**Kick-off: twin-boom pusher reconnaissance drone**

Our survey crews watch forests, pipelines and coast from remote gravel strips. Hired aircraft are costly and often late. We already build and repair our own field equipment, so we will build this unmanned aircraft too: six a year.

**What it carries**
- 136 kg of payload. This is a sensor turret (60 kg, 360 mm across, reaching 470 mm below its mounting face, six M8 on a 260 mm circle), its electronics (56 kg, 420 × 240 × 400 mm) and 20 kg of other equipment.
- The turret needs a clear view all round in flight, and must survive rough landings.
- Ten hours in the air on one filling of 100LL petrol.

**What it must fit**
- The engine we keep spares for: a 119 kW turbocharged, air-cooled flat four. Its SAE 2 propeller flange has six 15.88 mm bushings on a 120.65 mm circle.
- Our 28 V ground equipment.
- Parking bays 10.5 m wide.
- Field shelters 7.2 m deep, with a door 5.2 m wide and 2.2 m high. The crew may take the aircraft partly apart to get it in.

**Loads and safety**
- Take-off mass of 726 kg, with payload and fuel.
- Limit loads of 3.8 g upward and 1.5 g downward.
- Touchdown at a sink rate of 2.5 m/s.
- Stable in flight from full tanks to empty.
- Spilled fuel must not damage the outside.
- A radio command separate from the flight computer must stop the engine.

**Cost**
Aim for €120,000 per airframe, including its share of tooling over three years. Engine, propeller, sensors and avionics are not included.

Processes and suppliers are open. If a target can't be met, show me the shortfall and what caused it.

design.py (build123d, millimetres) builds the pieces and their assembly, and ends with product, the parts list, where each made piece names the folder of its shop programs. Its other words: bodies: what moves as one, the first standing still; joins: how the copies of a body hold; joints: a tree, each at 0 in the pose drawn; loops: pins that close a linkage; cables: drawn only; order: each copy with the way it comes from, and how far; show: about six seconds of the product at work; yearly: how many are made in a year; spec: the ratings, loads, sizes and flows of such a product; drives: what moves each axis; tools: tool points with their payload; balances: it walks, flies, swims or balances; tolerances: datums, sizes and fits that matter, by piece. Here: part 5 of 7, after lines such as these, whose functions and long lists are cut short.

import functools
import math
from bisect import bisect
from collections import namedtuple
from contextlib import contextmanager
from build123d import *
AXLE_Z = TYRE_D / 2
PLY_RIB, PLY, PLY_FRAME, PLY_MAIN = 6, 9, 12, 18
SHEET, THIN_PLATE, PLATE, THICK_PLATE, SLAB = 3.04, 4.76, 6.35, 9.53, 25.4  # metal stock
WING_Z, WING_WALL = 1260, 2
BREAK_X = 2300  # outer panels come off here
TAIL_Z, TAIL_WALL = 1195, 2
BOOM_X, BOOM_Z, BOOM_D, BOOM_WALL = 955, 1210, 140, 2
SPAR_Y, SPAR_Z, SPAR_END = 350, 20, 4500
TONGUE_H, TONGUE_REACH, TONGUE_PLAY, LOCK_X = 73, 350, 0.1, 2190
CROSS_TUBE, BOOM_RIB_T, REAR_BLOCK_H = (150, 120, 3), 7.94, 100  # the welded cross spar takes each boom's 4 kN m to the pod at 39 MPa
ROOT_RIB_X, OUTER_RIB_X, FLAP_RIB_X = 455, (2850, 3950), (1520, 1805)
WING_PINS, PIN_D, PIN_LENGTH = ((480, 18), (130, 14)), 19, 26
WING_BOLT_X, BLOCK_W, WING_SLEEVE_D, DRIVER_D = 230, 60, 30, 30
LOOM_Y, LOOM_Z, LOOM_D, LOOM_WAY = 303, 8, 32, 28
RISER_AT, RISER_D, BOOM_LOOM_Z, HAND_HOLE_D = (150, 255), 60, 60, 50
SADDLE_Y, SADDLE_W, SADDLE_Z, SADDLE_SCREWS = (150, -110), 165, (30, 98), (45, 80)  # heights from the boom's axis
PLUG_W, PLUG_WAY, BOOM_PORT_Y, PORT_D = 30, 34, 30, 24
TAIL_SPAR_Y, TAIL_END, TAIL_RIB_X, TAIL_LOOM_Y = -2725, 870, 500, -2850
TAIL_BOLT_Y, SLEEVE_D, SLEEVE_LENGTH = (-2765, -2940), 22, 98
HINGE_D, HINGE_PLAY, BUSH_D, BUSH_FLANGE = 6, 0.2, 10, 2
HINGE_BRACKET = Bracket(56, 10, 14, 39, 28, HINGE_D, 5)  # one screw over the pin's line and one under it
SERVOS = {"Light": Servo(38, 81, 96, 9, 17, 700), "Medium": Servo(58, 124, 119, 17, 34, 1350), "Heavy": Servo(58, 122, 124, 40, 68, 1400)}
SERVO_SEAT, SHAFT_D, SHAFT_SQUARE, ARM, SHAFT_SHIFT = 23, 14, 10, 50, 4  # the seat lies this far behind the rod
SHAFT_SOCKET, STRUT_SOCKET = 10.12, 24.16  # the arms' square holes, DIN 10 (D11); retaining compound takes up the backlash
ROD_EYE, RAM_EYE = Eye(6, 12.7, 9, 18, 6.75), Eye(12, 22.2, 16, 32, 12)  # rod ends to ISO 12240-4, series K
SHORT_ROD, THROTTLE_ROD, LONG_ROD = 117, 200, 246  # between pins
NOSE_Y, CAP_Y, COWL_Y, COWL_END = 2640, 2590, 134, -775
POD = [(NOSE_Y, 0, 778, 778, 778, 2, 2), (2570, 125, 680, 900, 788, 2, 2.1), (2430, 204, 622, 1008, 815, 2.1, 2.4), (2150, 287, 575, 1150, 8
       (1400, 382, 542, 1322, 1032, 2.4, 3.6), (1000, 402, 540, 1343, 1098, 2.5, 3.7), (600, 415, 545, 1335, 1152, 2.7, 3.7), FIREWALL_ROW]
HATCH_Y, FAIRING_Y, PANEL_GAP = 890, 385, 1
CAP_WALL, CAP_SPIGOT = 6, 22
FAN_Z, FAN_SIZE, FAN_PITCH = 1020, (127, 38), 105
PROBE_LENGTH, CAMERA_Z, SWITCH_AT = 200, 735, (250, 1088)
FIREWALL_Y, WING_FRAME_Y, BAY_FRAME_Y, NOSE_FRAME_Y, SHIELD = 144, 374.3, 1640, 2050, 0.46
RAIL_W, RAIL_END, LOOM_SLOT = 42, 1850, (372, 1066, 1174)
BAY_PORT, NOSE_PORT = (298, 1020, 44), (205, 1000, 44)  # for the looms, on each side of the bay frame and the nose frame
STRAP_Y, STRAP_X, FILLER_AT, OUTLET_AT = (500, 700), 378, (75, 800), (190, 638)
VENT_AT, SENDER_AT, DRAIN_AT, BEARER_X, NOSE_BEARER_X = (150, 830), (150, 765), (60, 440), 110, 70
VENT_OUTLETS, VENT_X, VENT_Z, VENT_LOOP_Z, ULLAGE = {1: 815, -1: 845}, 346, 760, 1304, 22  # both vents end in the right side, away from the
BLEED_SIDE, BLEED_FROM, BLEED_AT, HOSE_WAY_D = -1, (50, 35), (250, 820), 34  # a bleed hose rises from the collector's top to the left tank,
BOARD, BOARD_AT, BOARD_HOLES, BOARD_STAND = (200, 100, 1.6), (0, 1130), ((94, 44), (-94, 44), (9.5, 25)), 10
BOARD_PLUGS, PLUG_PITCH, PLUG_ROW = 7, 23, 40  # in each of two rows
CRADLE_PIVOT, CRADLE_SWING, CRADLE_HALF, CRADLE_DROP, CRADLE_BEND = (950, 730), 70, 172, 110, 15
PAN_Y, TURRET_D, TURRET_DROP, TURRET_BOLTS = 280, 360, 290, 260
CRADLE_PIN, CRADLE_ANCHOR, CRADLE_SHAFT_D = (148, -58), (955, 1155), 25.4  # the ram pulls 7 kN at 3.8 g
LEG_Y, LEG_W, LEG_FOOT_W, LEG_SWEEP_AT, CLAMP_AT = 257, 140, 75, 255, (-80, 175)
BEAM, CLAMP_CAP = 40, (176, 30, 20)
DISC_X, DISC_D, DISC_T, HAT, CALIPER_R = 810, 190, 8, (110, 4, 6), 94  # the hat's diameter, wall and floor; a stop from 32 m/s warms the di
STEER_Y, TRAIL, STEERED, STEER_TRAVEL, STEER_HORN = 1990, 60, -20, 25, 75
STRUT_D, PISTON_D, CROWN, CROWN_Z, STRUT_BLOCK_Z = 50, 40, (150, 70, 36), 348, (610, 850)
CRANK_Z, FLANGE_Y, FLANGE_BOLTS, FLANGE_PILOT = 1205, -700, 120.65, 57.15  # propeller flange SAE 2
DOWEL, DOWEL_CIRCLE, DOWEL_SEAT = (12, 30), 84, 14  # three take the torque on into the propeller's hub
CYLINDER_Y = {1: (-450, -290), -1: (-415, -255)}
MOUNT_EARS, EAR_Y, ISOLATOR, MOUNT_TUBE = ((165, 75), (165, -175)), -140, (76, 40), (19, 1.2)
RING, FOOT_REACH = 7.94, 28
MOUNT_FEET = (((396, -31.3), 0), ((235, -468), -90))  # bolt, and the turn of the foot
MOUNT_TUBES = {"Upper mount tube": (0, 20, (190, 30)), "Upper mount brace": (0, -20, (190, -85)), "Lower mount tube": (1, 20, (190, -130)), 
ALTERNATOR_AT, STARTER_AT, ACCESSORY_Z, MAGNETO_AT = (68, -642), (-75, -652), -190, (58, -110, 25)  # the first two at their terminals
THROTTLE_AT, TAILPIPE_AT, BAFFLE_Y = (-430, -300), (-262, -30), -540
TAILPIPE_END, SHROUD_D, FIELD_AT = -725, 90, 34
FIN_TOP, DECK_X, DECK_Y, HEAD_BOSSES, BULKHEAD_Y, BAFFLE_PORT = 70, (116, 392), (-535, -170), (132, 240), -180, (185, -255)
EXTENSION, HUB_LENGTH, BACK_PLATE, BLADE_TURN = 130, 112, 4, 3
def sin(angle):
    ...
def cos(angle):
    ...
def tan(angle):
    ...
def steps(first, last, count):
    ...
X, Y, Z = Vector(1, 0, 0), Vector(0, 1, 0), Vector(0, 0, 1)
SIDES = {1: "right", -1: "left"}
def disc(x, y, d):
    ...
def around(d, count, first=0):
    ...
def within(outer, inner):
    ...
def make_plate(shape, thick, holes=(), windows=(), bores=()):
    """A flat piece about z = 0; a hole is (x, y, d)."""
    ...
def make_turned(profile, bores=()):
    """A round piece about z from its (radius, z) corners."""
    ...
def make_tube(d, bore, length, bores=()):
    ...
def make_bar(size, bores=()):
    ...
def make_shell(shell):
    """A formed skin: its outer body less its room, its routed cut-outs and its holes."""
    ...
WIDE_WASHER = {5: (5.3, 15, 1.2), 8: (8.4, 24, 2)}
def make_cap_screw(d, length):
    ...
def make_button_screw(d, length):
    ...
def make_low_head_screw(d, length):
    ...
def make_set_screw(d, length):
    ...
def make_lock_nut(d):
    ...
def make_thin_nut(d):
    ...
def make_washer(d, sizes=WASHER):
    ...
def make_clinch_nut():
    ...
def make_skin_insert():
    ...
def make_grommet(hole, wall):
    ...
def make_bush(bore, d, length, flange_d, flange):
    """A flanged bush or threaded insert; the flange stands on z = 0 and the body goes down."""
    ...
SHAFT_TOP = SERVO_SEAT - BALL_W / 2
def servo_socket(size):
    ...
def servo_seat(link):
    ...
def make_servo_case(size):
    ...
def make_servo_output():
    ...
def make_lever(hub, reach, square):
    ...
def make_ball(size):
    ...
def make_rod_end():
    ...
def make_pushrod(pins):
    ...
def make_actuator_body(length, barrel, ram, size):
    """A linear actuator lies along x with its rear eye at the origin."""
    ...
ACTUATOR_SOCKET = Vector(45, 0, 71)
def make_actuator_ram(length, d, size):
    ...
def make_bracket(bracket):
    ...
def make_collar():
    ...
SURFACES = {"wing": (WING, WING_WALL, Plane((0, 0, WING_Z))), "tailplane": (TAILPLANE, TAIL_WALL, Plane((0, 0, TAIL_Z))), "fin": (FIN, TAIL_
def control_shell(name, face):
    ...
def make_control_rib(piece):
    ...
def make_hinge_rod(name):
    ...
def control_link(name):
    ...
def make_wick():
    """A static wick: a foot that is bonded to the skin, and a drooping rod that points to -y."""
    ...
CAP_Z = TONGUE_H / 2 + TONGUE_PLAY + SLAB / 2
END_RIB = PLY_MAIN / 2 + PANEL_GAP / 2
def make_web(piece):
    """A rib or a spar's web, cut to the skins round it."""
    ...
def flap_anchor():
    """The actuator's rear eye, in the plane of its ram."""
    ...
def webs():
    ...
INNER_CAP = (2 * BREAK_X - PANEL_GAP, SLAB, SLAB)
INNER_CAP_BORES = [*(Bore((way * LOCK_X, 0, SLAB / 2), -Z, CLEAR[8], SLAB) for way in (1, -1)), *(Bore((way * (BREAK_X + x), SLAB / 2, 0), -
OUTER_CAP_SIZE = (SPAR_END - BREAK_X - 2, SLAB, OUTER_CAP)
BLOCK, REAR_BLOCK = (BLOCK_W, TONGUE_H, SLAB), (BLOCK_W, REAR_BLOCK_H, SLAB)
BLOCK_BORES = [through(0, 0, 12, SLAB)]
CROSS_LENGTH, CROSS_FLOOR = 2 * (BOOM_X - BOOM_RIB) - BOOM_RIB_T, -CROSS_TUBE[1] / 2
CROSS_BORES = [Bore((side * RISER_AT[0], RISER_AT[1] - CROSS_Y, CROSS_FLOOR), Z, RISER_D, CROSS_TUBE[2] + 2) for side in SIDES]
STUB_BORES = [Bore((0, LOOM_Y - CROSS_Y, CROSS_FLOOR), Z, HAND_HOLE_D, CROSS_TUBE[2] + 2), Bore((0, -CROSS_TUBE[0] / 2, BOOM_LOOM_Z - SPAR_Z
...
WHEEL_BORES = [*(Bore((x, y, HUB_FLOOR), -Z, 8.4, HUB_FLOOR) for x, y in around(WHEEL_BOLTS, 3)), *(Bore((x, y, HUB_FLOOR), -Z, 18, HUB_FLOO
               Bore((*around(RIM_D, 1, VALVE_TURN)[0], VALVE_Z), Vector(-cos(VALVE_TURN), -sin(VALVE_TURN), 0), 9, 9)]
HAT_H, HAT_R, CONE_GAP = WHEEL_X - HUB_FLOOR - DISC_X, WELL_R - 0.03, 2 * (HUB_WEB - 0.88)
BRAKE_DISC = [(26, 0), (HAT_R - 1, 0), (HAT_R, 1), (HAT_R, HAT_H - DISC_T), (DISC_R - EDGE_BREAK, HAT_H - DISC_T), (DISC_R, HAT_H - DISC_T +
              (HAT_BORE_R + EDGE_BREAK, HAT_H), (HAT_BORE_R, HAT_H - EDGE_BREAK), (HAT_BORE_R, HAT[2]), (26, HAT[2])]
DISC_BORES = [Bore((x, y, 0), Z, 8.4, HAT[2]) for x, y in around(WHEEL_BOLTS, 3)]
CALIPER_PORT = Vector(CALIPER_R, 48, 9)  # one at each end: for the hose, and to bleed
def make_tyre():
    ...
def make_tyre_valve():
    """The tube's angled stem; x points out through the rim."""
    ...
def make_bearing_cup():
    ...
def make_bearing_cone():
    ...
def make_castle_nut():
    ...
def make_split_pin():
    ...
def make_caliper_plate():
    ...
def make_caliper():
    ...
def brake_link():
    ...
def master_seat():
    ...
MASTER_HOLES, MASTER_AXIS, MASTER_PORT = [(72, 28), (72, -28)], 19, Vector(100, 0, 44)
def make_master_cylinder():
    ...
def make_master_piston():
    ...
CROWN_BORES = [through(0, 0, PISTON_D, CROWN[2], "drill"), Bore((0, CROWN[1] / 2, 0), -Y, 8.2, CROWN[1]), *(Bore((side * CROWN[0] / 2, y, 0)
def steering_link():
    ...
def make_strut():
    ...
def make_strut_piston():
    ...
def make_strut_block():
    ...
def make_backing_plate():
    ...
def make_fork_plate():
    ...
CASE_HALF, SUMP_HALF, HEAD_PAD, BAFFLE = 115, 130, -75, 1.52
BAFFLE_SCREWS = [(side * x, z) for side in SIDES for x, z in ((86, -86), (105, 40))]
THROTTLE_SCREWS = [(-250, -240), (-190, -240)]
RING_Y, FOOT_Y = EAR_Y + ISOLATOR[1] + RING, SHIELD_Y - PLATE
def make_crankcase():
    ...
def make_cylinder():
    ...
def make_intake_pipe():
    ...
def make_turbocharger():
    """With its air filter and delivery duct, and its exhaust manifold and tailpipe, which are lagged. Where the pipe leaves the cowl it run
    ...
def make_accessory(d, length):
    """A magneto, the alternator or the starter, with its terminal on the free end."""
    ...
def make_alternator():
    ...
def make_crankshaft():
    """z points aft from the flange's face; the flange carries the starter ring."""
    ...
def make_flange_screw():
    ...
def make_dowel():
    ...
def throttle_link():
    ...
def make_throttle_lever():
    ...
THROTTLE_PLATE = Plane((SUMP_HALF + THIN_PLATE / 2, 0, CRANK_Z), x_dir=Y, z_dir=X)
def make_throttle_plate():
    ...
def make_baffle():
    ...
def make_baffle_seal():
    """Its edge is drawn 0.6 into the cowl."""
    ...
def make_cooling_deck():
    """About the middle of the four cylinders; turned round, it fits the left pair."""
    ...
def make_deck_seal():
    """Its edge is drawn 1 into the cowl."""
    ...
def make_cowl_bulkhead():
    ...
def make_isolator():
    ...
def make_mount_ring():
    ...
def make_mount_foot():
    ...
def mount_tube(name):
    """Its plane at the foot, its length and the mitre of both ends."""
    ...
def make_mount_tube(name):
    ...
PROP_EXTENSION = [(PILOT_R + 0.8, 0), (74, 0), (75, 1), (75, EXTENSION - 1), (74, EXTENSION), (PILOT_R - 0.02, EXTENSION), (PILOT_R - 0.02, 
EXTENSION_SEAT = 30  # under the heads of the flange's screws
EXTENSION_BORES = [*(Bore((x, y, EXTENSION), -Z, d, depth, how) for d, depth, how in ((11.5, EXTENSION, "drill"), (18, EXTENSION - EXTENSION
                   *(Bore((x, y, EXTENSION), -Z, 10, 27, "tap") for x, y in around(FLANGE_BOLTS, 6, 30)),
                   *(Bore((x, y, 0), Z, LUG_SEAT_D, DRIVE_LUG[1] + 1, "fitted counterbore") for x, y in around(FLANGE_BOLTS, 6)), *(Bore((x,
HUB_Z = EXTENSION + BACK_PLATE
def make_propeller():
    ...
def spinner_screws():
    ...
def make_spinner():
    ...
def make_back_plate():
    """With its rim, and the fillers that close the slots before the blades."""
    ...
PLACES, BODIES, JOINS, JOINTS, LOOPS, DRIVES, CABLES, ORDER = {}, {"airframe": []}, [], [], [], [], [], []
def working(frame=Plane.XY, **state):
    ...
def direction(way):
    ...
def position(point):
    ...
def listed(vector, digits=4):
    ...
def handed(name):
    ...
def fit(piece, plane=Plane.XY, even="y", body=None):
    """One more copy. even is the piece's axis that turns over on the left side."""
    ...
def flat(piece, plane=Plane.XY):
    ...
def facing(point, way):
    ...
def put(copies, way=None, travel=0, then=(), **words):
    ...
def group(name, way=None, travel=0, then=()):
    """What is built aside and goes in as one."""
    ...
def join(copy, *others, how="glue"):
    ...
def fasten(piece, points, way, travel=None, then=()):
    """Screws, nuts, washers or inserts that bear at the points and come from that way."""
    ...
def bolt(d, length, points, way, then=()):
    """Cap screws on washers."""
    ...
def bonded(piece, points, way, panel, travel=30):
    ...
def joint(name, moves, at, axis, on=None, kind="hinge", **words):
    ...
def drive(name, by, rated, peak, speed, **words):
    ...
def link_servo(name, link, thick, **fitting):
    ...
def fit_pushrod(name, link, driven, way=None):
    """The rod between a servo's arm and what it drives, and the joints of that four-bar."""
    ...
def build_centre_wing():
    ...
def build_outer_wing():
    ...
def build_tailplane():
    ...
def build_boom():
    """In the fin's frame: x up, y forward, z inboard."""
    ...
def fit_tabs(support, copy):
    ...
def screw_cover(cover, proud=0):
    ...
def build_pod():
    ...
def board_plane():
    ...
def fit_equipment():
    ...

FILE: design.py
def build_power_plant():
    with working(Plane((0, 0, CRANK_Z))):
        engine = [fit("Crankcase"), fit("Crankshaft", Plane((0, FLANGE_Y, 0), x_dir=propeller_plane().x_dir, z_dir=-Y), body="propeller"), fit("Turbocharger"),
                  fit("Throttle lever", Plane((SUMP_HALF + SHAFT_TOP - PLATE / 2, *THROTTLE_AT), x_dir=-Z, z_dir=X), body="throttle"),
                  fit("Alternator", Plane((ALTERNATOR_AT[0], -480, ACCESSORY_Z), x_dir=-Z, z_dir=-Y)), fit("Starter", facing((STARTER_AT[0], -480, ACCESSORY_Z), -Y)), *(fit("Magneto", facing((side * MAGNETO_AT[0], *MAGNETO_AT[1:]), Y)) for side in SIDES)]
        for side in SIDES:
            with working(side=side):
                for y in CYLINDER_Y[side]:
                    engine += [fit("Cylinder", Plane((CASE_HALF, y, 0), x_dir=Y, z_dir=X), "x"), fit("Intake pipe", Plane((0, y, 0)))]
        put(engine)
        drive("propeller", engine[:2], 420, 460, 16200)
        joint("propeller", "propeller", (0, FLANGE_Y, 0), -Y)
        joint("throttle", "throttle", (SUMP_HALF, *THROTTLE_AT), X, range=[-45, 45])
        with group("baffle", -Y, 122, [(0, 0, -400)]):
            baffle = put(flat("Baffle", Plane.XZ.offset(BAFFLE / 2 - BAFFLE_Y)))
            join(put(flat("Baffle seal", Plane.XZ.offset(-SHEET / 2 - BAFFLE_Y)), Y, 10), baffle)
            bonded("Port grommet", [(side * BAFFLE_PORT[0], BAFFLE_Y - BAFFLE, BAFFLE_PORT[1]) for side in SIDES], -Y, baffle, 15)
        for side in SIDES:
            put(flat("Cooling deck", Plane((0, sum(DECK_Y) / 2, FIN_TOP + BAFFLE / 2), x_dir=X * side, z_dir=Z)), Z, 80)
            fasten("Button screw M6x12", [(side * (CASE_HALF + z), y, FIN_TOP + BAFFLE) for z in HEAD_BOSSES for y in CYLINDER_Y[side]], Z)
            fasten("Button screw M6x12", [(x, BAFFLE_Y - BAFFLE, z) for x, z in BAFFLE_SCREWS if x * side > 0], -Y, 30, [(side * 400, 0, 0)])
        ears = [Vector(side * x, EAR_Y, z) for x, z in MOUNT_EARS for side in SIDES]
        fasten("Engine isolator", ears, Y, 30)
    with group("throttle servo", -Z, 30, [(0, -40, 0), (0, 0, -300)]):
        put(flat("Throttle plate", THROTTLE_PLATE))
        drive("throttle", link_servo("throttle", throttle_link(), THIN_PLATE), SERVOS["Light"].rated, SERVOS["Light"].peak, 160)
    fasten("Button screw M6x16", [(SUMP_HALF + THIN_PLATE, y, CRANK_Z + z) for y, z in THROTTLE_SCREWS], X)
    fit_pushrod("throttle", throttle_link(), "throttle")
    with group("engine mount", Y, 200):
        ring, tubes = put(flat("Mount ring", Plane((0, RING_Y - RING / 2, CRANK_Z), x_dir=X, z_dir=-Y))), {}
        for side in SIDES:
            with working(side=side):
                for name, (foot, *_) in MOUNT_TUBES.items():
                    tubes.setdefault((side, foot), []).append(join(put(fit(name, mount_tube(name)[0]), Y, 20), ring, how="weld"))
                for foot, ((x, z), turn) in enumerate(MOUNT_FEET):
                    join(put(flat("Mount foot", Plane((x, FOOT_Y + PLATE / 2, CRANK_Z + z), x_dir=(cos(turn), 0, sin(turn)), z_dir=-Y)), Y, 20), *tubes[side, foot], how="weld")
    bolt(10, 25, [(ear.X, RING_Y, CRANK_Z + ear.Z) for ear in ears], Y)


def propeller_plane():
    return Plane((0, FLANGE_Y, CRANK_Z), x_dir=(-sin(BLADE_TURN), 0, cos(BLADE_TURN)), z_dir=-Y)


def fit_propeller():
    extension = put(fit("Propeller extension"), Z, 100)
    fasten("Flange screw", [(*at, EXTENSION_SEAT) for at in around(FLANGE_BOLTS, 6)], Z, 170)
    for dowel in fasten("Drive dowel", [(*at, EXTENSION - DOWEL_SEAT) for at in around(DOWEL_CIRCLE, 3, 30)], Z):
        join(dowel, extension, how="press")
    for piece in ("Spinner back plate", "Propeller"):
        put(fit(piece), Z, 60)
    fasten("Cap screw M10x140", [(*at, HUB_Z + HUB_LENGTH) for at in around(FLANGE_BOLTS, 6, 30)], Z, 250)
    put(fit("Spinner"), Z, 300)
    for seat in spinner_screws():
        fasten("Button screw M5x10", [seat.origin], seat.z_dir)


def build_aircraft():
    frames, sides, shield = build_pod()
    fit_equipment()
    join(put(fit("Wing fairing"), Z, 200), frames["Tank frame"], *sides, "Filler cap-1", "Filler cap-2")  # the necks are sealed into it with polysulphide, so that a spill runs off outside
    with working(SURFACES["wing"][2]):
        with group("centre wing", Z, 300):
            build_centre_wing()
        for side in SIDES:
            with working(side=side):
                bolt(12, 50, [(WING_BOLT_X, frame_face("Wing frame", 1) + PLATE, SPAR_Z)], Y, [(0, 550, 0)])  # on a long driver, through the hole in the tank frame
        bolt(12, 50, [(side * WING_BOLT_X, SHIELD_Y, SPAR_Z) for side in SIDES], -Y)
    with group("power plant", -Y, 200):
        build_power_plant()
    bolt(10, 25, [(side * x, FOOT_Y, CRANK_Z + z) for (x, z), _ in MOUNT_FEET for side in SIDES], -Y)
    fit_tabs("Heat shield", shield)
    with group("tail", -Z, 200, [(0, -1500, 0)]):
        with working(SURFACES["tailplane"][2]):
            build_tailplane()
        for side in SIDES:
            with working(SURFACES["fin"][2], side=side):
                with group("boom and fin", -Z, 100):
                    build_boom()
                fasten("Cap screw M8x110", [(TAIL_Z, y, BOOM_X - TAIL_END - SLEEVE_LENGTH) for y in TAIL_BOLT_Y], -Z, 190)
    for side in SIDES:
        with working(side=side):
            fasten("Cap screw M10x160", [(BOOM_X, y, BOOM_Z - BOOM_D / 2) for y in SADDLE_Y], -Z)
            with working(SURFACES["wing"][2]):
                with group("outer wing", X, TONGUE_REACH + 40):
                    build_outer_wing()
                fasten("Cap screw M8x45", [(LOCK_X, SPAR_Y, SPAR_Z - CAP_Z - SLAB / 2)], -Z)
    with group("upper cowl", -Y, 300, [(0, -200, 45), (0, 0, 250)]):
        cowl = put(fit("Upper cowl"))
        fit_tabs("Cowl bulkhead", join(put(flat("Cowl bulkhead", Plane((0, BULKHEAD_Y, CRANK_Z), x_dir=X, z_dir=-Y)), -Z, 200), cowl))
        for side in SIDES:
            with working(side=side):
                join(put(flat("Deck seal", Plane.XY.offset(CRANK_Z + FIN_TOP + BAFFLE + PLATE / 2)), -X, 30, [(0, 0, -150)]), cowl)
        fit_tabs("Upper cowl", cowl)
    with group("lower cowl", -Z, 420, [(0, -1000, 0)]):
        cowl = put(fit("Lower cowl"))
        fit_tabs("Lower cowl", cowl)
        join(put(fit("Cooling scoop"), -Z, 40), cowl)
    for side in SIDES:
        with working(side=side), group("bay door", X, 70):
            door = put(fit(handed("Bay door"), even="x"))
            if side < 0:
                bonded("Master switch", [switch_seat().origin + switch_seat().z_dir * 0.05], switch_seat().z_dir, door, 60)
    screw_cover("bay door", 0.1)
    with group("nose door", X, 70):
        door = put(fit("Nose door"))
        join(put(fit("Nose door seal"), X, 20), door)
    screw_cover("nose door")
    screw_cover("lower cowl")
    screw_cover("upper cowl")
    put(fit("Cowl lid"), Z, 60)
    screw_cover("cowl lid", 0.25)
    put(fit("Hatch"), Z, 200)
    screw_cover("hatch")
    with working(propeller_plane(), body="propeller"):
        fit_propeller()
    for side in SIDES:
        with working(side=side):
            put(fit(handed("Fuel"), even="x"), in_place="poured")


build_aircraft()


# ---------------------------------------------------------------- cables and hoses

def lay(d, *points, finish="black rubber"):
    """A cable along straight runs with rounded corners; a point on a moving body is (body, point)."""
    bodies, points = zip(*((p[0], Vector(p[1])) if isinstance(p, tuple) and isinstance(p[0], str) else ("airframe", Vector(p)) for p in points))
    marks = [(bodies[0], points[0], points[1] - points[0])]
    for k, (before, corner, after) in enumerate(zip(points, points[1:], points[2:]), 1):
        back, on = before - corner, after - corner
        reach = min(3.6 * d / tan(min(back.get_angle(on), 179) / 2) + 1, back.length * (0.48 if k > 1 else 0.95), on.length * (0.48 if k < len(points) - 2 else 0.95))
        marks += [(bodies[k], corner + back.normalized() * reach, -back), (bodies[k], corner + on.normalized() * reach, on)]
    marks.append((bodies[-1], points[-1], points[-1] - points[-2]))
    CABLES.append({"d": d, "finish": finish, "through": [[body, listed(position(point), 1), listed(direction(way), 3)] for body, point, way in marks]})


def lead(point, way, length):
    """A socket, and the point at which its cable may start to bend."""
    return [Vector(point), Vector(point) + Vector(way) * length]


def from_unit(name, k, length):
    return lead(unit_seat(name).from_local_coords(unit_socket(name, k)), unit_seat(name).z_dir, length)


def from_board(spot, y):
    point = board_plane().from_local_coords((*spot, BOARD[2]))
    return lead(point, -Y, point.Y - y)


def to_servo(size, seat, length=30):
    return lead(seat.from_local_coords(servo_socket(size)), -seat.z_dir, length)[::-1]


def sided(side, points):
    return [Vector(side * p.X, p.Y, p.Z) for p in map(Vector, points)]


def lay_wing_looms(side):
    """Up into the cross spar, and out behind the main spar; each cable has its own lane, and parts at every plug."""
    wing, fin = SURFACES["wing"][2], SURFACES["fin"][2]
    inner, outer = (BREAK_X + way * (END_RIB + PLY_MAIN / 2 + 3) for way in (-1, 1))

    def riser(lane, z):
        x, y = (middle + shift for middle, shift in zip(RISER_AT, ((-8, 18), (-8, 6), (-8, -6), (-8, -18), (13, 7), (13, -7))[lane]))
        return [(x, y, z), (x, y, run(lane, 0).Z), run(lane, 350)]

    def run(lane, x):
        return Vector(x, LOOM_Y + 8 * cos(60 * lane - 30), WING_Z + LOOM_Z + 8 * sin(60 * lane - 30))

    def drive_cable(lane, *points, last=()):
        start = from_board(BOARD_SOCKETS[BOARD_PLUGS // 2 + side * (3 - lane)], riser(lane, 0)[0][1])
        lay(6, *start, *sided(side, [*riser(lane, start[0].Z), *points]), *last)

    def boom_cable(lane, way, *points):
        x, above, top, z = BOOM_X + 4 * way, WING_Z + BOOM_LOOM_Z, BOOM_Z + BOOM_D / 2, BOOM_Z + 10
        drive_cable(lane, run(lane, BOOM_X - 60), (x, 240, above), (x, SADDLE_Y[0] - 25, above), (x, BOOM_PORT_Y + 45, top + 14), (x, BOOM_PORT_Y + PORT_D / 2, top + 14))
        lanes = [(BOOM_X + way * wide, y, z) for wide, y in ((PLUG_WAY, -60), (PLUG_WAY, -2560), (54, -2660), (54, -2785))]
        lay(6, *sided(side, [(x, BOOM_PORT_Y, top - 12), (x, BOOM_PORT_Y, z), *lanes, *points]))
    drive_cable(0, run(0, inner))
    lay(6, *sided(side, [run(0, outer), run(0, 3185), *to_servo("Medium", within(wing, servo_seat(control_link("aileron"))), 55)]))
    anchor, link = flap_anchor(), control_link("flap")
    case = within(wing, Plane(anchor, x_dir=link.plane.from_local_coords(link.pin) - anchor, z_dir=-link.plane.z_dir))
    socket = sided(side, lead(case.from_local_coords(ACTUATOR_SOCKET), case.z_dir, 28))
    drive_cable(1, run(1, FLAP_RIB_X[0] + 35), last=[(f"{SIDES[side]} flap actuator", p) for p in socket[::-1]])
    rib = within(fin, webs()["Rudder servo rib"].plane)
    hole = rib.from_local_coords((webs()["Rudder servo rib"].holes[0][0], 0, 0))
    socket = to_servo("Medium", within(fin, servo_seat(control_link("rudder"))), 35)
    boom_cable(2, 1, hole - rib.z_dir * 50, hole + rib.z_dir * (socket[0] - hole).dot(rib.z_dir), *socket)
    if side < 0:
        plug = TAIL_END - THICK_PLATE
        boom_cable(3, -1, (BOOM_X - 24, TAIL_LOOM_Y + 30, TAIL_Z + 10), (BOOM_X - 24, TAIL_LOOM_Y, TAIL_Z), (plug + END_RIB + PLY_MAIN / 2, TAIL_LOOM_Y, TAIL_Z))
        lay(6, (3 - plug, TAIL_LOOM_Y, TAIL_Z), (-395, TAIL_LOOM_Y, TAIL_Z), *to_servo("Heavy", within(SURFACES["tailplane"][2], servo_seat(control_link("elevator"))), 35))
    light, aerial = (within(wing, seat).offset(-length).origin for seat, length in ((light_seat(), 14), (aerial_seat(), 20)))
    lay(3, *from_unit("Power unit", 11, 95 + 5 * side), *sided(side, [*riser(4, 1128 + 5 * side), run(4, inner)]))
    lay(3, *sided(side, [run(4, outer), run(4, SPAR_END + 20), (light.X - 60, light.Y, light.Z - 13), light - Z * 13, light]))
    level = 1153 + 6 * side
    radio = to_nose(1, (4 - 3 * side, 17), "Link radio", 1 + (side > 0))[::-1]
    lay(4, *radio, *through_bay(1, level)[::-1], (LOOM_SLOT[0], 248, level), *sided(side, [*riser(5, level), run(5, inner)]), finish="brown plastic")
    lay(4, *sided(side, [run(5, outer), run(5, SPAR_END - 5), aerial - Z * 18, aerial]), finish="brown plastic")


def through_bay(side, z):
    """Past the fuel tank, through the slots in its two frames."""
    return [Vector(side * LOOM_SLOT[0], y, z) for y in (WING_FRAME_Y - 30, HATCH_Y + 40)]


def through_port(frame, side, lane):
    """Forward through a frame's loom hole; lane is the cable's place in it, outward and up from the middle."""
    x, z, _ = BAY_PORT if frame == "Bay frame" else NOSE_PORT
    return [Vector(side * (x + lane[0]), frame_face(frame, way) + way * 36, z + lane[1]) for way in (-1, 1)]


def down_to(name, k, z):
    socket = unit_seat(name).from_local_coords(unit_socket(name, k))
    return [Vector(socket.X, socket.Y, z), socket]


def to_nose(side, lane, name, k, *corners):
    """Past the mission electronics and round the corners to a unit in the nose."""
    way = [*through_port("Bay frame", side, lane), *through_port("Nose frame", side, lane), *map(Vector, corners)]
    return [*way, *down_to(name, k, way[-1].Z)]


def lay_pod_looms():
    wall, low = LOOM_SLOT[0], BOARD_SOCKETS[BOARD_PLUGS:]

    def forward(side, start, z):
        return [*start, (side * wall, start[1].Y, z), through_bay(side, z)[1]]

    def to_engine(d, inside, name, dx, dz, outside, finish="black rubber"):
        """In two lengths, which meet in a firewall connector."""
        x, z = FIREWALL_PORTS[name][0] + dx, FIREWALL_PORTS[name][1] + dz
        lay(d, *inside, (x, SHIELD_Y + 45, z), (x, SHIELD_Y + PLY_MAIN + 6, z), finish=finish)
        lay(d, (x, SHIELD_Y - 20, z), (x, SHIELD_Y - 28 - 3 * d, z), *outside, finish=finish)
    # The battery's two leads are tied together, and run down the side away from the magnetometer
    for d, k, rise, way, finish in ((10, 0, 54, to_nose(1, (-14, -4), "Battery contactor", 0, (180, 2305, 962)), "red rubber"),
                                    (10, 1, 42, to_nose(1, (-7, -13), "Battery", 0, (185, 2310, 942)), "black rubber"),
                                    (4, 2, 64, to_nose(1, (-3, -2), "Battery contactor", 1, (190, 2295, 976), (0, 2376, 976)), "black rubber")):
        socket, top = from_unit("Power unit", k, rise)
        lay(d, socket, top, *((x, y, top.Z) for x, y in ((top.X + 50, 185), (wall, 185), (wall, HATCH_Y), (325, 1000))), *way, finish=finish)
    plus = from_unit("Battery", 1, 40)
    lay(10, *plus, *down_to("Battery contactor", 2, plus[1].Z), finish="red rubber")
    lay(5, *from_unit("Power unit", 2, 112), *sided(-1, [(330, 215, 1145), *lead(switch_seat().offset(-45).origin, -switch_seat().z_dir, 20)[::-1]]))
    for k, dz, finish in ((5, 6, "red rubber"), (12, -6, "black rubber")):
        start, end = from_unit("Power unit", k, BOARD_AT[1] + dz - unit_seat("Power unit").origin.Z - unit_socket("Power unit", k).Z), from_board((BOARD_POWER[0], dz), 322)
        lay(10, *start, *end[::-1], finish=finish)
    lay(5, *forward(-1, from_unit("Power unit", 13, 78), 1111), *to_nose(-1, (2, -9), "Flight computer", 1), finish="grey rubber")
    lay(4, *forward(1, from_unit("Power unit", 14, 109), 1142), *to_nose(1, (13, 11), "Link radio", 0), finish="orange rubber")
    lay(8, *forward(-1, from_unit("Power unit", 3, 72), 1105), (-325, 1040, 1090), (-305, 1590, 1025), (-305, 1690, 1025), (-240, 1750, 1125), *from_unit("Mission electronics", 0, 33)[::-1], finish="red rubber")
    lay(7, *forward(-1, from_unit("Power unit", 4, 85), 1118), *to_nose(-1, (-5, -5), "Flight computer", 1), finish="red rubber")
    lay(7, *forward(1, from_unit("Power unit", 10, 72), 1105), *to_nose(1, (5, 5), "Link radio", 0), finish="red rubber")
    lay(5, *forward(1, from_unit("Power unit", 10, 134), 1167), *to_nose(1, (16, 3), "Navigation unit", 0, (200, 2150, 1040)), finish="red rubber")
    lay(8, *forward(-1, from_board(BOARD_DATA, 318), 1132), *to_nose(-1, (14, -5), "Flight computer", 0), finish="grey rubber")
    to_engine(5, [*to_nose(-1, (-9, 3), "Flight computer", 2)[::-1], through_bay(-1, 1154)[1], (-wall, 200, 1154), (-60, 200, 1154)], "signal", 4, -1, lead((0, MAGNETO_AT[1], CRANK_Z - 55), Y, 60)[::-1], "grey rubber")
    for side in SIDES:
        sender = lead(port_face(tank_bores(1)[3], 20), Z, 20)
        lay(4, *sided(side, [*sender, (118, 850, sender[1].Z), (60, 870, sender[1].Z), (60, 960, sender[1].Z)]), (-240, 1044 + 4 * side, 1200), *to_nose(-1, (-15, 3 * side - 5), "Flight computer", 2), finish="grey rubber")
        neck, head = (Vector(*at, TANK_Z[1] + PORT_H + 14) for at in (FILLER_AT, SENDER_AT))
        lay(2, *sided(side, [neck + (head - neck).normalized() * 27, head - (head - neck).normalized() * 9]), finish="green rubber")
    fan = fan_plane().from_local_coords((1 - FAN_SIZE[0] / 2, 0, 25))
    lay(3, *down_to("Flight computer", 4, NOSE_PORT[1] + 14)[::-1], *through_port("Nose frame", -1, (-8, 14))[::-1], fan - X * 60, fan, finish="red rubber")
    lay(6, *from_unit("Flight computer", 5, 30), *from_unit("Link radio", 3, 30)[::-1], finish="grey rubber")
    lay(5, *from_unit("Mission electronics", 1, 55), (170, 1900, 1120), *through_port("Nose frame", 1, (-8, 10)), *down_to("Link radio", 4, NOSE_PORT[1] + 10), finish="grey rubber")
    lay(6, *down_to("Inertial unit", 0, BAY_PORT[1] - 15)[::-1], *to_nose(-1, (0, -15), "Flight computer", 6), finish="grey rubber")
    lay(6, *from_unit("Link radio", 5, 30), *from_unit("Navigation unit", 1, 60)[::-1], finish="grey rubber")
    for k, z, end in ((3, 892, Vector(0, CAP_Y - CAP_WALL - 62, CAMERA_Z)), (4, 904, Vector(0, CAP_Y - 30, POD[0][4]))):
        socket, top = from_unit("Flight computer", k, 44)
        lay(6, socket, top, top + Y * 135, (12 * (k - 3), 2370, z), (0, end.Y - 20, z), end - Y * 20, end, finish="grey rubber")
    turret = [("cradle", cradle_plane().from_local_coords((0, y, z))) for y, z in ((90, 10), (PAN_Y, 0), (PAN_Y, 30 - CRADLE_DROP))]
    lay(9, *from_unit("Mission electronics", 2, 33), (240, 1750, 1125), (292, 1700, 1028), (292, 1590, 1028), (232, 1500, 1040), (232, 938, 1040), (232, 938, CRADLE_PIVOT[1] + 85), (60, 938, CRADLE_PIVOT[1] + 85), *turret, finish="grey rubber")
    for side in SIDES:
        socket = to_servo("Light", door_seat(), 21)
        start = forward(side, from_board(low[3 + 3 * side], 300), 1143 if side < 0 else 1118)
        lay(5, *start[:-1], *sided(side, [(wall, socket[0].Y + 6, start[-1].Z), (wall - 10, socket[0].Y, 780), (330, socket[0].Y, 715), (socket[0].X, socket[0].Y, 690), *socket]))
    anchor = cradle_anchor()
    case = Plane(anchor, x_dir=cradle_plane().from_local_coords((anchor.X, *CRADLE_PIN)) - anchor, z_dir=-X)
    lay(6, *forward(-1, from_board(low[1], 286), 1166), (-345, 950, 1166), *(("cradle actuator", p) for p in lead(case.from_local_coords(ACTUATOR_SOCKET), -X, 36)[::-1]))
    socket = to_servo("Heavy", servo_seat(steering_link()), 35)
    lay(6, *forward(1, from_board(low[5], 286), 1131), (345, 1020, 1090), (308, 1590, 1014), (308, 1690, 1014), (250, STEER_Y - 4, 880), (245, STEER_Y - 4, socket[0].Z), *socket)
    socket = to_servo("Heavy", servo_seat(brake_link()), 28)
    lay(6, *from_board(low[4], 272), (SHELF_PORT[0] - 9, SHELF_PORT[1], 1020), (SHELF_PORT[0] - 9, SHELF_PORT[1], socket[0].Z), *socket)
    to_engine(5, from_board(low[2], 215), "signal", 0, -12, [(12, 60, 965), (12, -140, 965), *to_servo("Light", servo_seat(throttle_link()), 22)])

    def to_accessory(side, x, y, dz=0, drop=0):
        end, z = Vector(x, y, CRANK_Z + ACCESSORY_Z - drop), CRANK_Z + BAFFLE_PORT[1] + dz
        return [(side * 60, 40, 915 + dz), (side * BAFFLE_PORT[0], -90, 910 + dz), *((side * BAFFLE_PORT[0], BAFFLE_Y + way * 45, z) for way in (1, -1)), (side * 160, y - 38, end.Z + drop / 2), end - Y * 38, end]
    for side, k, at in ((1, 7, ALTERNATOR_AT), (-1, 8, STARTER_AT)):
        to_engine(9, from_unit("Power unit", k, 87 + 8 * side), "power", 0, 8 * side, to_accessory(side, *at), "red rubber")
    to_engine(4, from_unit("Power unit", 15, 75), "signal", 9, -12, to_accessory(1, *ALTERNATOR_AT, -6.6, FIELD_AT), "yellow rubber")
    to_engine(9, from_unit("Power unit", 9, 87), "power", 11, 0, lead((40, MAGNETO_AT[1], CRANK_Z - 70), Y, 60)[::-1])
    ends = [*(from_unit(name, 2, 22)[::-1] for name in ("Fuel pump", "Standby fuel pump")), *(lead((side * MAGNETO_AT[0], MAGNETO_AT[1] + 132, CRANK_Z + MAGNETO_AT[2]), Y, 30)[::-1] for side in SIDES)]
    for end, (dx, dz) in zip(ends, ((12, -3), (-6, 1), (6, 10), (-6, 10))):
        to_engine(4, from_unit("Power unit", 6, 87 + dz), "signal", dx, dz, end)
    shelf = (SHELF_PORT[0] - 4, SHELF_PORT[1] - 11)
    lay(4, *from_unit("Power unit", 6, 55), (*shelf, 1088), (*shelf, 725), (190, 168, 725), *lead(valve_plane().from_local_coords(VALVE_SOCKET), Z, 45)[::-1])


def lay_hoses():
    """The fuel hoses are braided PTFE, and those behind the firewall lie in a fire sleeve."""
    fuel, sleeved = "blue rubber", "orange rubber"
    inlet, _, outlet, bleed, _ = (collector_plane().from_local_coords(port_face(bore, HOSE_END)) for bore in COLLECTOR_BORES)
    for side in SIDES:
        feed, vent, end = port_face(tank_bores(1)[1], HOSE_END), port_face(tank_bores(side)[2], 22), vent_outlet(VENT_OUTLETS[side])
        lay(HOSE_D, *sided(side, [feed, (feed.X, inlet.Y, feed.Z), inlet]), finish=fuel)
        crown = [(-60, end.Y + 4, VENT_LOOP_Z + 14), (120, end.Y + 4, VENT_LOOP_Z + 14)] * (side < 0)
        lay(8, vent, (vent.X, vent.Y, VENT_LOOP_Z), *crown, (250, end.Y, VENT_LOOP_Z), (VENT_X, end.Y, 1250), (VENT_X, end.Y, VENT_Z), end, finish=fuel)
        port, leg = master_seat().from_local_coords(MASTER_PORT), leg_plane()
        behind = [leg.from_local_coords(leg_at(s).from_local_coords((0, leg_edges(s)[0] - 7, 0))) for s in (LEG_SWEEP_AT + 15, *steps(LEG_STRAIGHT, LEG_BENT - 60, 5))]
        caliper = lead((AXLE_X + CALIPER_PORT.Z, -CALIPER_R, AXLE_Z + CALIPER_PORT.Y), Z, 25)[::-1]
        shelf = (SHELF_PORT[0] + 6, SHELF_PORT[1] + 6 * side)
        lay(5, *lead(port, Z, 44 + 4 * side), (*shelf, port.Z + 44 + 4 * side), (*shelf, 850), *sided(side, [(325, 300, 830), (322, 178, 745), (308, 178, 630), *behind, *caliper]))
    gap, tank = (CLAMP_BOLT_Y[1] + BEAM_SPAN[1] - PLATE) / 2, port_face(bleed_bore(BLEED_SIDE), HOSE_END)  # the bleed hose rises between the leg and the gear plate
    lay(HOSE_D, *lead(bleed, Z, 16), *sided(BLEED_SIDE, [(61, gap, 748), (82, gap, 782)]), *lead(tank, -Y, 56)[::-1], finish=fuel)
    into, out = (valve_plane().from_local_coords(Vector(bore.at) - bore.along * HOSE_END) for bore in (VALVE_INLET, VALVE_OUTLET))
    lay(HOSE_D, *lead(outlet, -X, 48), *lead(into, -X, 50)[::-1], finish=fuel)
    lay(HOSE_D, *lead(out, -Y, 44), (130, 60, 650), (130, 92, 760), (130, 92, 900), (180, 20, 915), *from_unit("Fuel pump", 0, 45)[::-1], finish=sleeved)
    lay(HOSE_D, *from_unit("Fuel pump", 1, 46), *from_unit("Standby fuel pump", 0, 46)[::-1], finish=sleeved)
    lay(HOSE_D, *from_unit("Standby fuel pump", 1, 75), (-40, -40, 965), (-110, -130, 925), (-118, THROTTLE_AT[0], 905), (-70, THROTTLE_AT[0], 905), finish=sleeved)


for hand in SIDES:
    lay_wing_looms(hand)
lay_pod_looms()
lay_hoses()

if __name__ == "__main__":
    inner_upper_skin_right_piece = make_shell(wing_shell("inner", 1, 1))
    inner_lower_skin_right_piece = make_shell(wing_shell("inner", -1, 1))
    outer_upper_skin_right_piece = make_shell(wing_shell("outer", 1, 1))
    outer_lower_skin_right_piece = make_shell(wing_shell("outer", -1, 1))
    inboard_fin_skin_right_piece = make_shell(fin_shell(1, 1))
    outboard_fin_skin_right_piece = make_shell(fin_shell(-1, 1))
    pod_side_right_piece = make_shell(pod_shell("side", 1))
    bay_door_right_piece = make_shell(pod_shell("bay door", 1))
    flap_cover_right_piece = make_service_cover("flap", 1)
    aileron_cover_right_piece = make_service_cover("aileron", 1)
    rudder_cover_right_piece = make_service_cover("rudder", 1)
    belly_door_right_piece = make_shell(pod_shell("door", 1))
    main_leg_right_piece = make_leg(1)
    fuel_tank_right_piece = make_tank(1)
    fuel_right_piece = make_fuel(1)
    inner_upper_skin_left_piece = make_shell(wing_shell("inner", 1, -1))
    inner_lower_skin_left_piece = make_shell(wing_shell("inner", -1, -1))
    outer_upper_skin_left_piece = make_shell(wing_shell("outer", 1, -1))
    outer_lower_skin_left_piece = make_shell(wing_shell("outer", -1, -1))
    inboard_fin_skin_left_piece = make_shell(fin_shell(1, -1))
    outboard_fin_skin_left_piece = make_shell(fin_shell(-1, -1))
    pod_side_left_piece = make_shell(pod_shell("side", -1))
    bay_door_left_piece = make_shell(pod_shell("bay door", -1))
    flap_cover_left_piece = make_service_cover("flap", -1)
    aileron_cover_left_piece = make_service_cover("aileron", -1)
    rudder_cover_left_piece = make_service_cover("rudder", -1)
    belly_door_left_piece = make_shell(pod_shell("door", -1))
    main_leg_left_piece = make_leg(-1)
    fuel_tank_left_piece = make_tank(-1)
    fuel_left_piece = make_fuel(-1)
    inner_nose_core_right_piece = make_core("Inner nose core", 1)
    inner_nose_core_left_piece = make_core("Inner nose core", -1)
    root_core_right_piece = make_core("Root core", 1)
    root_core_left_piece = make_core("Root core", -1)
    flap_bay_core_right_piece = make_core("Flap bay core", 1)
    flap_bay_core_left_piece = make_core("Flap bay core", -1)
    outer_nose_core_right_piece = make_core("Outer nose core", 1)
    outer_nose_core_left_piece = make_core("Outer nose core", -1)
    mid_core_right_piece = make_core("Mid core", 1)
    mid_core_left_piece = make_core("Mid core", -1)
    tip_core_right_piece = make_core("Tip core", 1)
    tip_core_left_piece = make_core("Tip core", -1)
    tailplane_core_piece = make_core("Tailplane core")
    fin_core_piece = make_core("Fin core")
    flap_core_piece = make_control_core("flap")
    aileron_core_piece = make_control_core("aileron")
    elevator_core_piece = make_control_core("elevator")
    rudder_core_piece = make_control_core("rudder")
    tailplane_upper_skin_piece = make_shell(tailplane_shell(1))
    tailplane_lower_skin_piece = make_shell(tailplane_shell(-1))
    flap_skin_a_piece = make_shell(control_shell("flap", 1))
    flap_skin_b_piece = make_shell(control_shell("flap", -1))
    flap_root_hinge_rib_piece = make_control_rib("Flap root hinge rib")
    flap_tip_hinge_rib_piece = make_control_rib("Flap tip hinge rib")
    flap_root_rib_piece = make_control_rib("Flap root rib")
    flap_tip_rib_piece = make_control_rib("Flap tip rib")
    flap_horn_rib_piece = make_control_rib("Flap horn rib")
    flap_hinge_rod_piece = make_hinge_rod("flap")
    aileron_skin_a_piece = make_shell(control_shell("aileron", 1))
    aileron_skin_b_piece = make_shell(control_shell("aileron", -1))
    aileron_root_hinge_rib_piece = make_control_rib("Aileron root hinge rib")
    aileron_tip_hinge_rib_piece = make_control_rib("Aileron tip hinge rib")
    aileron_root_rib_piece = make_control_rib("Aileron root rib")
    aileron_tip_rib_piece = make_control_rib("Aileron tip rib")
    aileron_horn_rib_piece = make_control_rib("Aileron horn rib")
    aileron_hinge_rod_piece = make_hinge_rod("aileron")
    elevator_skin_a_piece = make_shell(control_shell("elevator", 1))
    elevator_skin_b_piece = make_shell(control_shell("elevator", -1))
    elevator_hinge_rib_piece = make_control_rib("Elevator hinge rib")
    elevator_end_rib_piece = make_control_rib("Elevator end rib")
    elevator_horn_rib_piece = make_control_rib("Elevator horn rib")
    elevator_hinge_rod_piece = make_hinge_rod("elevator")
    rudder_skin_a_piece = make_shell(control_shell("rudder", 1))
    rudder_skin_b_piece = make_shell(control_shell("rudder", -1))
    rudder_root_hinge_rib_piece = make_control_rib("Rudder root hinge rib")
    rudder_tip_hinge_rib_piece = make_control_rib("Rudder tip hinge rib")
    rudder_root_rib_piece = make_control_rib("Rudder root rib")
    rudder_tip_rib_piece = make_control_rib("Rudder tip rib")
    rudder_horn_rib_piece = make_control_rib("Rudder horn rib")
    rudder_hinge_rod_piece = make_hinge_rod("rudder")
    belly_pan_piece = make_shell(pod_shell("belly"))
    wing_fairing_piece = make_shell(pod_shell("fairing"))
    hatch_piece = make_shell(pod_shell("hatch"))
    upper_cowl_piece = make_shell(pod_shell("upper cowl"))
    lower_cowl_piece = make_shell(pod_shell("lower cowl"))
    cowl_lid_piece = make_shell(pod_shell("cowl lid"))

    nose_door_piece = make_shell(pod_shell("nose door"))
    nose_cap_piece = make_nose_cap()
    elevator_cover_piece = make_service_cover("elevator")
    cooling_scoop_piece = make_scoop()
    tank_bearer_piece = make_bearer("Tank floor")
    nose_bearer_piece = make_bearer("Nose floor")
    cowl_bulkhead_piece = make_cowl_bulkhead()
    boom_rib_piece = make_web("Boom rib")
    gear_plate_piece = make_gear_plate()
    side_beam_piece = make_side_beam()
    wing_plate_piece = make_wing_plate()
    boom_nose_piece = make_boom_nose()
    cross_spar_piece = make_cross_tube(CROSS_LENGTH, CROSS_BORES)
    cross_spar_stub_piece = make_cross_tube(SADDLE_W, STUB_BORES)
    root_rib_piece = make_web("Root rib")
    root_nose_rib_piece = make_web("Root nose rib")
    flap_bay_rib_piece = make_web("Flap bay rib")
    flap_ram_rib_piece = make_web("Flap ram rib")
    inner_end_rib_piece = make_web("Inner end rib")
    inner_end_nose_rib_piece = make_web("Inner end nose rib")
    outer_root_rib_piece = make_web("Outer root rib")
    outer_root_nose_rib_piece = make_web("Outer root nose rib")
    mid_rib_piece = make_web("Mid rib")
    outer_rib_piece = make_web("Outer rib")
    outer_nose_rib_piece = make_web("Outer nose rib")
    aileron_servo_rib_piece = make_web("Aileron servo rib")
    tip_rib_piece = make_web("Tip rib")
    flap_spar_piece = make_web("Flap spar")
    aileron_spar_piece = make_web("Aileron spar")
    tailplane_spar_piece = make_web("Tailplane spar")
    elevator_spar_piece = make_web("Elevator spar")
    tailplane_rib_piece = make_web("Tailplane rib")
    elevator_servo_rib_piece = make_web("Elevator servo rib")
    rudder_spar_piece = make_web("Rudder spar")
    fin_spar_piece = make_web("Fin spar")
    rudder_servo_rib_piece = make_web("Rudder servo rib")
    fin_rib_piece = make_web("Fin rib")
    fin_foot_rib_piece = make_web("Fin foot rib")
    inner_front_web_piece = make_web("Inner front web")
    inner_rear_web_piece = make_web("Inner rear web")
    outer_front_web_piece = make_web("Outer front web")
    outer_rear_web_piece = make_web("Outer rear web")
    tailplane_end_rib_piece = make_web("Tailplane end rib")
    firewall_piece = make_frame("Firewall")
    wing_frame_piece = make_frame("Wing frame")
    tank_frame_piece = make_frame("Tank frame")
    bay_frame_piece = make_frame("Bay frame")
    nose_frame_piece = make_frame("Nose frame")
    battery_frame_piece = make_frame("Battery frame")
    rear_door_frame_piece = make_frame("Rear door frame")
    front_door_frame_piece = make_frame("Front door frame")
    heat_shield_piece = make_frame("Heat shield")
    upper_longeron_piece = make_longeron("Upper longeron")
    lower_longeron_piece = make_longeron("Lower longeron")
    equipment_shelf_piece = make_deck("Equipment shelf")
    tank_floor_piece = make_deck("Tank floor")
    side_shelf_right_piece = make_deck("Side shelf right")
    side_shelf_left_piece = make_deck("Side shelf left")
    payload_floor_piece = make_deck("Payload floor")
    steering_shelf_piece = make_deck("Steering shelf")
    nose_floor_piece = make_deck("Nose floor")
    rear_hatch_tab_piece = make_tab("Rear hatch tab")
    side_hatch_tab_piece = make_tab("Side hatch tab")
    top_hatch_tab_piece = make_tab("Top hatch tab")
    front_hatch_tab_piece = make_tab("Front hatch tab")
    crown_hatch_tab_piece = make_tab("Crown hatch tab")
    upper_firewall_tab_piece = make_tab("Upper firewall tab")
    middle_firewall_tab_piece = make_tab("Middle firewall tab")
    chine_firewall_tab_piece = make_tab("Chine firewall tab")
    lower_firewall_tab_piece = make_tab("Lower firewall tab")
    front_cowl_tab_piece = make_tab("Front cowl tab")
    rear_cowl_tab_piece = make_tab("Rear cowl tab")
    front_sill_tab_piece = make_tab("Front sill tab")
    middle_sill_tab_piece = make_tab("Middle sill tab")
    rear_sill_tab_piece = make_tab("Rear sill tab")
    front_lid_tab_piece = make_tab("Front lid tab")
    side_lid_tab_piece = make_tab("Side lid tab")
    rear_lid_tab_piece = make_tab("Rear lid tab")
    upper_rear_door_tab_piece = make_tab("Upper rear door tab")
    middle_rear_door_tab_piece = make_tab("Middle rear door tab")
    lower_rear_door_tab_piece = make_tab("Lower rear door tab")
    upper_front_door_tab_piece = make_tab("Upper front door tab")
    middle_front_door_tab_piece = make_tab("Middle front door tab")
    lower_front_door_tab_piece = make_tab("Lower front door tab")
    upper_rear_nose_tab_piece = make_tab("Upper rear nose tab")
    lower_rear_nose_tab_piece = make_tab("Lower rear nose tab")
    upper_front_nose_tab_piece = make_tab("Upper front nose tab")
    lower_front_nose_tab_piece = make_tab("Lower front nose tab")
    upper_spar_doubler_piece = make_bar(doubler_size("Upper spar doubler"))
    lower_spar_doubler_piece = make_bar(doubler_size("Lower spar doubler"))
    inner_spar_cap_piece = make_bar(INNER_CAP, INNER_CAP_BORES)
    outer_spar_cap_piece = make_bar(OUTER_CAP_SIZE)
    wing_block_piece = make_bar(BLOCK, BLOCK_BORES)
    rear_wing_block_piece = make_bar(REAR_BLOCK, BLOCK_BORES)
    gear_beam_piece = make_bar(BEAM_SIZE, BEAM_BORES)
    mount_tie_piece = make_bar(TIE_SIZE, TIE_BORES)
    clamp_cap_piece = make_bar(CLAMP_CAP, CLAMP_BORES)
    fork_crown_piece = make_bar(CROWN, CROWN_BORES)
    boom_piece = make_boom()
    tailplane_sleeve_piece = make_tube(SLEEVE_D, 10, SLEEVE_LENGTH)
    axle_spacer_piece = make_tube(42, 32, CROWN[0] / 2 - BEARING_OUT)
    bearing_spacer_piece = make_tube(42, 32, CONE_GAP)
    wing_sleeve_piece = make_tube(WING_SLEEVE_D, 0, PLY_MAIN, WING_SLEEVE_BORES)
    cradle_shaft_piece = make_tube(CRADLE_SHAFT_D, 0, CRADLE_SHAFT_LENGTH, CRADLE_SHAFT_BORES)
    pushrod_117_piece = make_pushrod(SHORT_ROD)
    pushrod_200_piece = make_pushrod(THROTTLE_ROD)
    pushrod_246_piece = make_pushrod(LONG_ROD)
    hinge_bracket_piece = make_bracket(HINGE_BRACKET)
    cradle_post_piece = make_post()
    spar_tongue_piece = make_tongue()
    boom_saddle_piece = make_saddle()
    strut_block_piece = make_strut_block()
    wing_pin_piece = make_turned(WING_PIN)
    boom_plug_piece = make_turned(PLUG, PLUG_BORES)
    main_axle_piece = make_turned(MAIN_AXLE, MAIN_AXLE_BORES)
    nose_axle_piece = make_turned(NOSE_AXLE, NOSE_AXLE_BORES)
    wheel_half_piece = make_turned(WHEEL_HALF, WHEEL_BORES)
    propeller_extension_piece = make_turned(PROP_EXTENSION, EXTENSION_BORES)
    servo_arm_piece = make_lever(13, ARM, SHAFT_SOCKET)
    steering_arm_piece = make_lever(24, STEER_HORN, STRUT_SOCKET)
    door_driving_arm_piece = make_door_arm("driving")
    door_idle_arm_piece = make_door_arm("idle")
    keel_plate_piece = make_keel_plate()
    backing_plate_piece = make_backing_plate()
    cooling_deck_piece = make_cooling_deck()
    caliper_plate_piece = make_caliper_plate()
    throttle_plate_piece = make_throttle_plate()
    baffle_piece = make_baffle()
    tank_strap_piece = make_strap()
    fork_plate_piece = make_fork_plate()
    strut_washer_piece = make_plate(disc(0, 0, 44), SHEET, [(0, 0, 10.5)])
    brake_disc_piece = make_turned(BRAKE_DISC, DISC_BORES)
    mount_ring_piece = make_mount_ring()
    mount_foot_piece = make_mount_foot()
    upper_mount_tube_piece = make_mount_tube("Upper mount tube")
    upper_mount_brace_piece = make_mount_tube("Upper mount brace")
    lower_mount_tube_piece = make_mount_tube("Lower mount tube")
    lower_mount_brace_piece = make_mount_tube("Lower mount brace")
    turret_cradle_piece = make_cradle()
    collector_tank_piece = make_collector()
    servo_board_piece = make_servo_board()
    light_servo_piece = make_servo_case("Light")
    light_servo_shaft_piece = make_servo_output()
    medium_servo_piece = make_servo_case("Medium")
    medium_servo_shaft_piece = make_servo_output()
    heavy_servo_piece = make_servo_case("Heavy")
    heavy_servo_shaft_piece = make_servo_output()
    flap_actuator_piece = make_actuator_body(214, 32, 14, ROD_EYE)
    flap_actuator_ram_piece = make_actuator_ram(215, 14, ROD_EYE)
    flap_actuator_ball_piece = make_ball(ROD_EYE)
    cradle_actuator_piece = make_actuator_body(300, 40, 20, RAM_EYE)
    cradle_actuator_ram_piece = make_actuator_ram(270, 20, RAM_EYE)
    cradle_actuator_ball_piece = make_ball(RAM_EYE)
    rod_end_piece = make_rod_end()
    rod_end_ball_piece = make_ball(ROD_EYE)
    hinge_bush_piece = make_bush(HINGE_D + 0.05, BUSH_D, PLY_RIB, 14, BUSH_FLANGE)
    hinge_collar_piece = make_collar()
    wing_pin_bush_piece = make_bush(PIN_D + 0.05, PIN_D + 6, PLY_MAIN - 0.5, 34, 3)
    strut_bush_piece = make_bush(STRUT_D + 0.06, STRUT_D + 5.96, SLAB - 0.4, 64, 3)
    deck_insert_piece = make_bush(5, INSERT_D, PLY - 0.5, 18, 1.5)
    frame_insert_piece = make_bush(5, INSERT_D, PLY_MAIN - 0.5, 18, 1.5)
    mount_insert_piece = make_bush(10, MOUNT_INSERT_D, PLY_MAIN - 0.5, 44, 3)
    skin_insert_piece = make_skin_insert()
    clinch_nut_piece = make_clinch_nut()
    wide_washer_m5_piece = make_washer(5, WIDE_WASHER)
    wide_washer_m8_piece = make_washer(8, WIDE_WASHER)
    loom_grommet_piece = make_grommet(LOOM_D, PLY_RIB)
    port_grommet_piece = make_grommet(PORT_D, PLY_RIB)
    riser_grommet_piece = make_grommet(RISER_D, CROSS_TUBE[2])
    loom_plug_piece = make_connector(LOOM_D, END_RIB + PLY_MAIN / 2 - 0.1, 40)
    boom_connector_piece = make_connector(PORT_D, 12, 31, 20)
    firewall_connector_piece = make_connector(FIREWALL_PORTS["power"][2], PLY_MAIN + 6, 54, 17)
    baffle_seal_piece = make_baffle_seal()
    deck_seal_piece = make_deck_seal()
    nose_door_seal_piece = make_nose_door_seal()
    tyre_valve_piece = make_tyre_valve()
    board_spacer_piece = make_tube(6, 3.2, BOARD_STAND)
    static_wick_piece = make_wick()
    blade_aerial_piece = make_aerial()
    tip_light_piece = make_tip_light()
    air_data_probe_piece = make_probe()
    nose_camera_piece = make_camera()
    master_switch_piece = make_master_switch()
    battery_piece = make_unit("Battery")
    battery_contactor_piece = make_unit("Battery contactor")
    power_unit_piece = make_unit("Power unit")
    flight_computer_piece = make_unit("Flight computer")
    inertial_unit_piece = make_unit("Inertial unit")
    link_radio_piece = make_unit("Link radio")
    navigation_unit_piece = make_unit("Navigation unit")
    mission_electronics_piece = make_unit("Mission electronics")
    avionics_fan_piece = make_fan()
    fuel_pump_piece = make_unit("Fuel pump")
    standby_fuel_pump_piece = make_unit("Standby fuel pump")
    fuel_valve_piece = make_fuel_valve()
    tank_port_piece = make_port()
    hose_end_piece = make_fitting(16, HOSE_END, 7.5)
    sump_drain_piece = make_fitting(12, 30)
    vent_valve_piece = make_fitting(12, 22, 4, (11, 30))
    level_sender_piece = make_fitting(18, 20, 0, (10, SENDER_LENGTH))
    filler_cap_piece = make_filler()
    turret_base_piece = make_turret_base()
    turret_yoke_piece = make_turret_yoke()
    turret_ball_piece = make_turret_ball()
    door_pivot_screw_piece = make_shoulder_screw(6, 16, 5, 9.5, 10)
    cradle_pivot_screw_piece = make_shoulder_screw(12, 25, 10, 16.4, 18)
    ram_screw_piece = make_shoulder_screw(12, 30, 10, 16.4, 18)
    flange_screw_piece = make_flange_screw()
    drive_dowel_piece = make_dowel()
    tyre_piece = make_tyre()
    wheel_bearing_cup_piece = make_bearing_cup()
    wheel_bearing_cone_piece = make_bearing_cone()
    split_pin_piece = make_split_pin()
    castle_nut_m24_piece = make_castle_nut()
    brake_caliper_piece = make_caliper()
    master_cylinder_piece = make_master_cylinder()
    master_cylinder_piston_piece = make_master_piston()
    nose_strut_piece = make_strut()
    nose_strut_piston_piece = make_strut_piston()
    crankcase_piece = make_crankcase()
    crankshaft_piece = make_crankshaft()
    cylinder_piece = make_cylinder()
    intake_pipe_piece = make_intake_pipe()
    turbocharger_piece = make_turbocharger()
    magneto_piece = make_accessory(80, 120)
    alternator_piece = make_alternator()
    starter_piece = make_accessory(90, 160)
    throttle_lever_piece = make_throttle_lever()
    engine_isolator_piece = make_isolator()
    propeller_piece = make_propeller()
    spinner_piece = make_spinner()
    spinner_back_plate_piece = make_back_plate()
    button_screw_m4x8_piece = make_button_screw(4, 8)
    button_screw_m4x10_piece = make_button_screw(4, 10)
    button_screw_m5x10_piece = make_button_screw(5, 10)
    button_screw_m5x16_piece = make_button_screw(5, 16)
    low_head_screw_m5x16_piece = make_low_head_screw(5, 16)
    button_screw_m5x20_piece = make_button_screw(5, 20)
    button_screw_m6x12_piece = make_button_screw(6, 12)
    button_screw_m6x16_piece = make_button_screw(6, 16)
    button_screw_m6x20_piece = make_button_screw(6, 20)
    button_screw_m8x35_piece = make_button_screw(8, 35)
    button_screw_m8x55_piece = make_button_screw(8, 55)
    cap_screw_m3x35_piece = make_cap_screw(3, 35)
    cap_screw_m6x16_piece = make_cap_screw(6, 16)
    cap_screw_m6x30_piece = make_cap_screw(6, 30)
    cap_screw_m6x40_piece = make_cap_screw(6, 40)
    cap_screw_m8x16_piece = make_cap_screw(8, 16)
    cap_screw_m8x25_piece = make_cap_screw(8, 25)
    cap_screw_m8x40_piece = make_cap_screw(8, 40)
    cap_screw_m8x45_piece = make_cap_screw(8, 45)
    cap_screw_m8x60_piece = make_cap_screw(8, 60)
    cap_screw_m8x80_piece = make_cap_screw(8, 80)
    cap_screw_m8x110_piece = make_cap_screw(8, 110)
    cap_screw_m10x25_piece = make_cap_screw(10, 25)
    cap_screw_m10x45_piece = make_cap_screw(10, 45)
    cap_screw_m10x80_piece = make_cap_screw(10, 80)
    cap_screw_m10x140_piece = make_cap_screw(10, 140)
    cap_screw_m10x160_piece = make_cap_screw(10, 160)
    cap_screw_m12x35_piece = make_cap_screw(12, 35)
    cap_screw_m12x50_piece = make_cap_screw(12, 50)
    lock_nut_m3_piece = make_lock_nut(3)
    lock_nut_m6_piece = make_lock_nut(6)
    lock_nut_m8_piece = make_lock_nut(8)
    lock_nut_m10_piece = make_lock_nut(10)
    set_screw_m4x4_piece = make_set_screw(4, 4)
    thin_nut_m6_piece = make_thin_nut(6)
    thin_nut_m24_piece = make_thin_nut(24)
    washer_m5_piece = make_washer(5)
    washer_m8_piece = make_washer(8)
    washer_m10_piece = make_washer(10)
    washer_m12_piece = make_washer(12)
    washer_m24_piece = make_washer(24)
    assembly = Compound(children=[
        *[place * inner_upper_skin_right_piece for place in PLACES["Inner upper skin right"]],  # Inner upper skin right
        *[place * inner_lower_skin_right_piece for place in PLACES["Inner lower skin right"]],  # Inner lower skin right
        *[place * outer_upper_skin_right_piece for place in PLACES["Outer upper skin right"]],  # Outer upper skin right
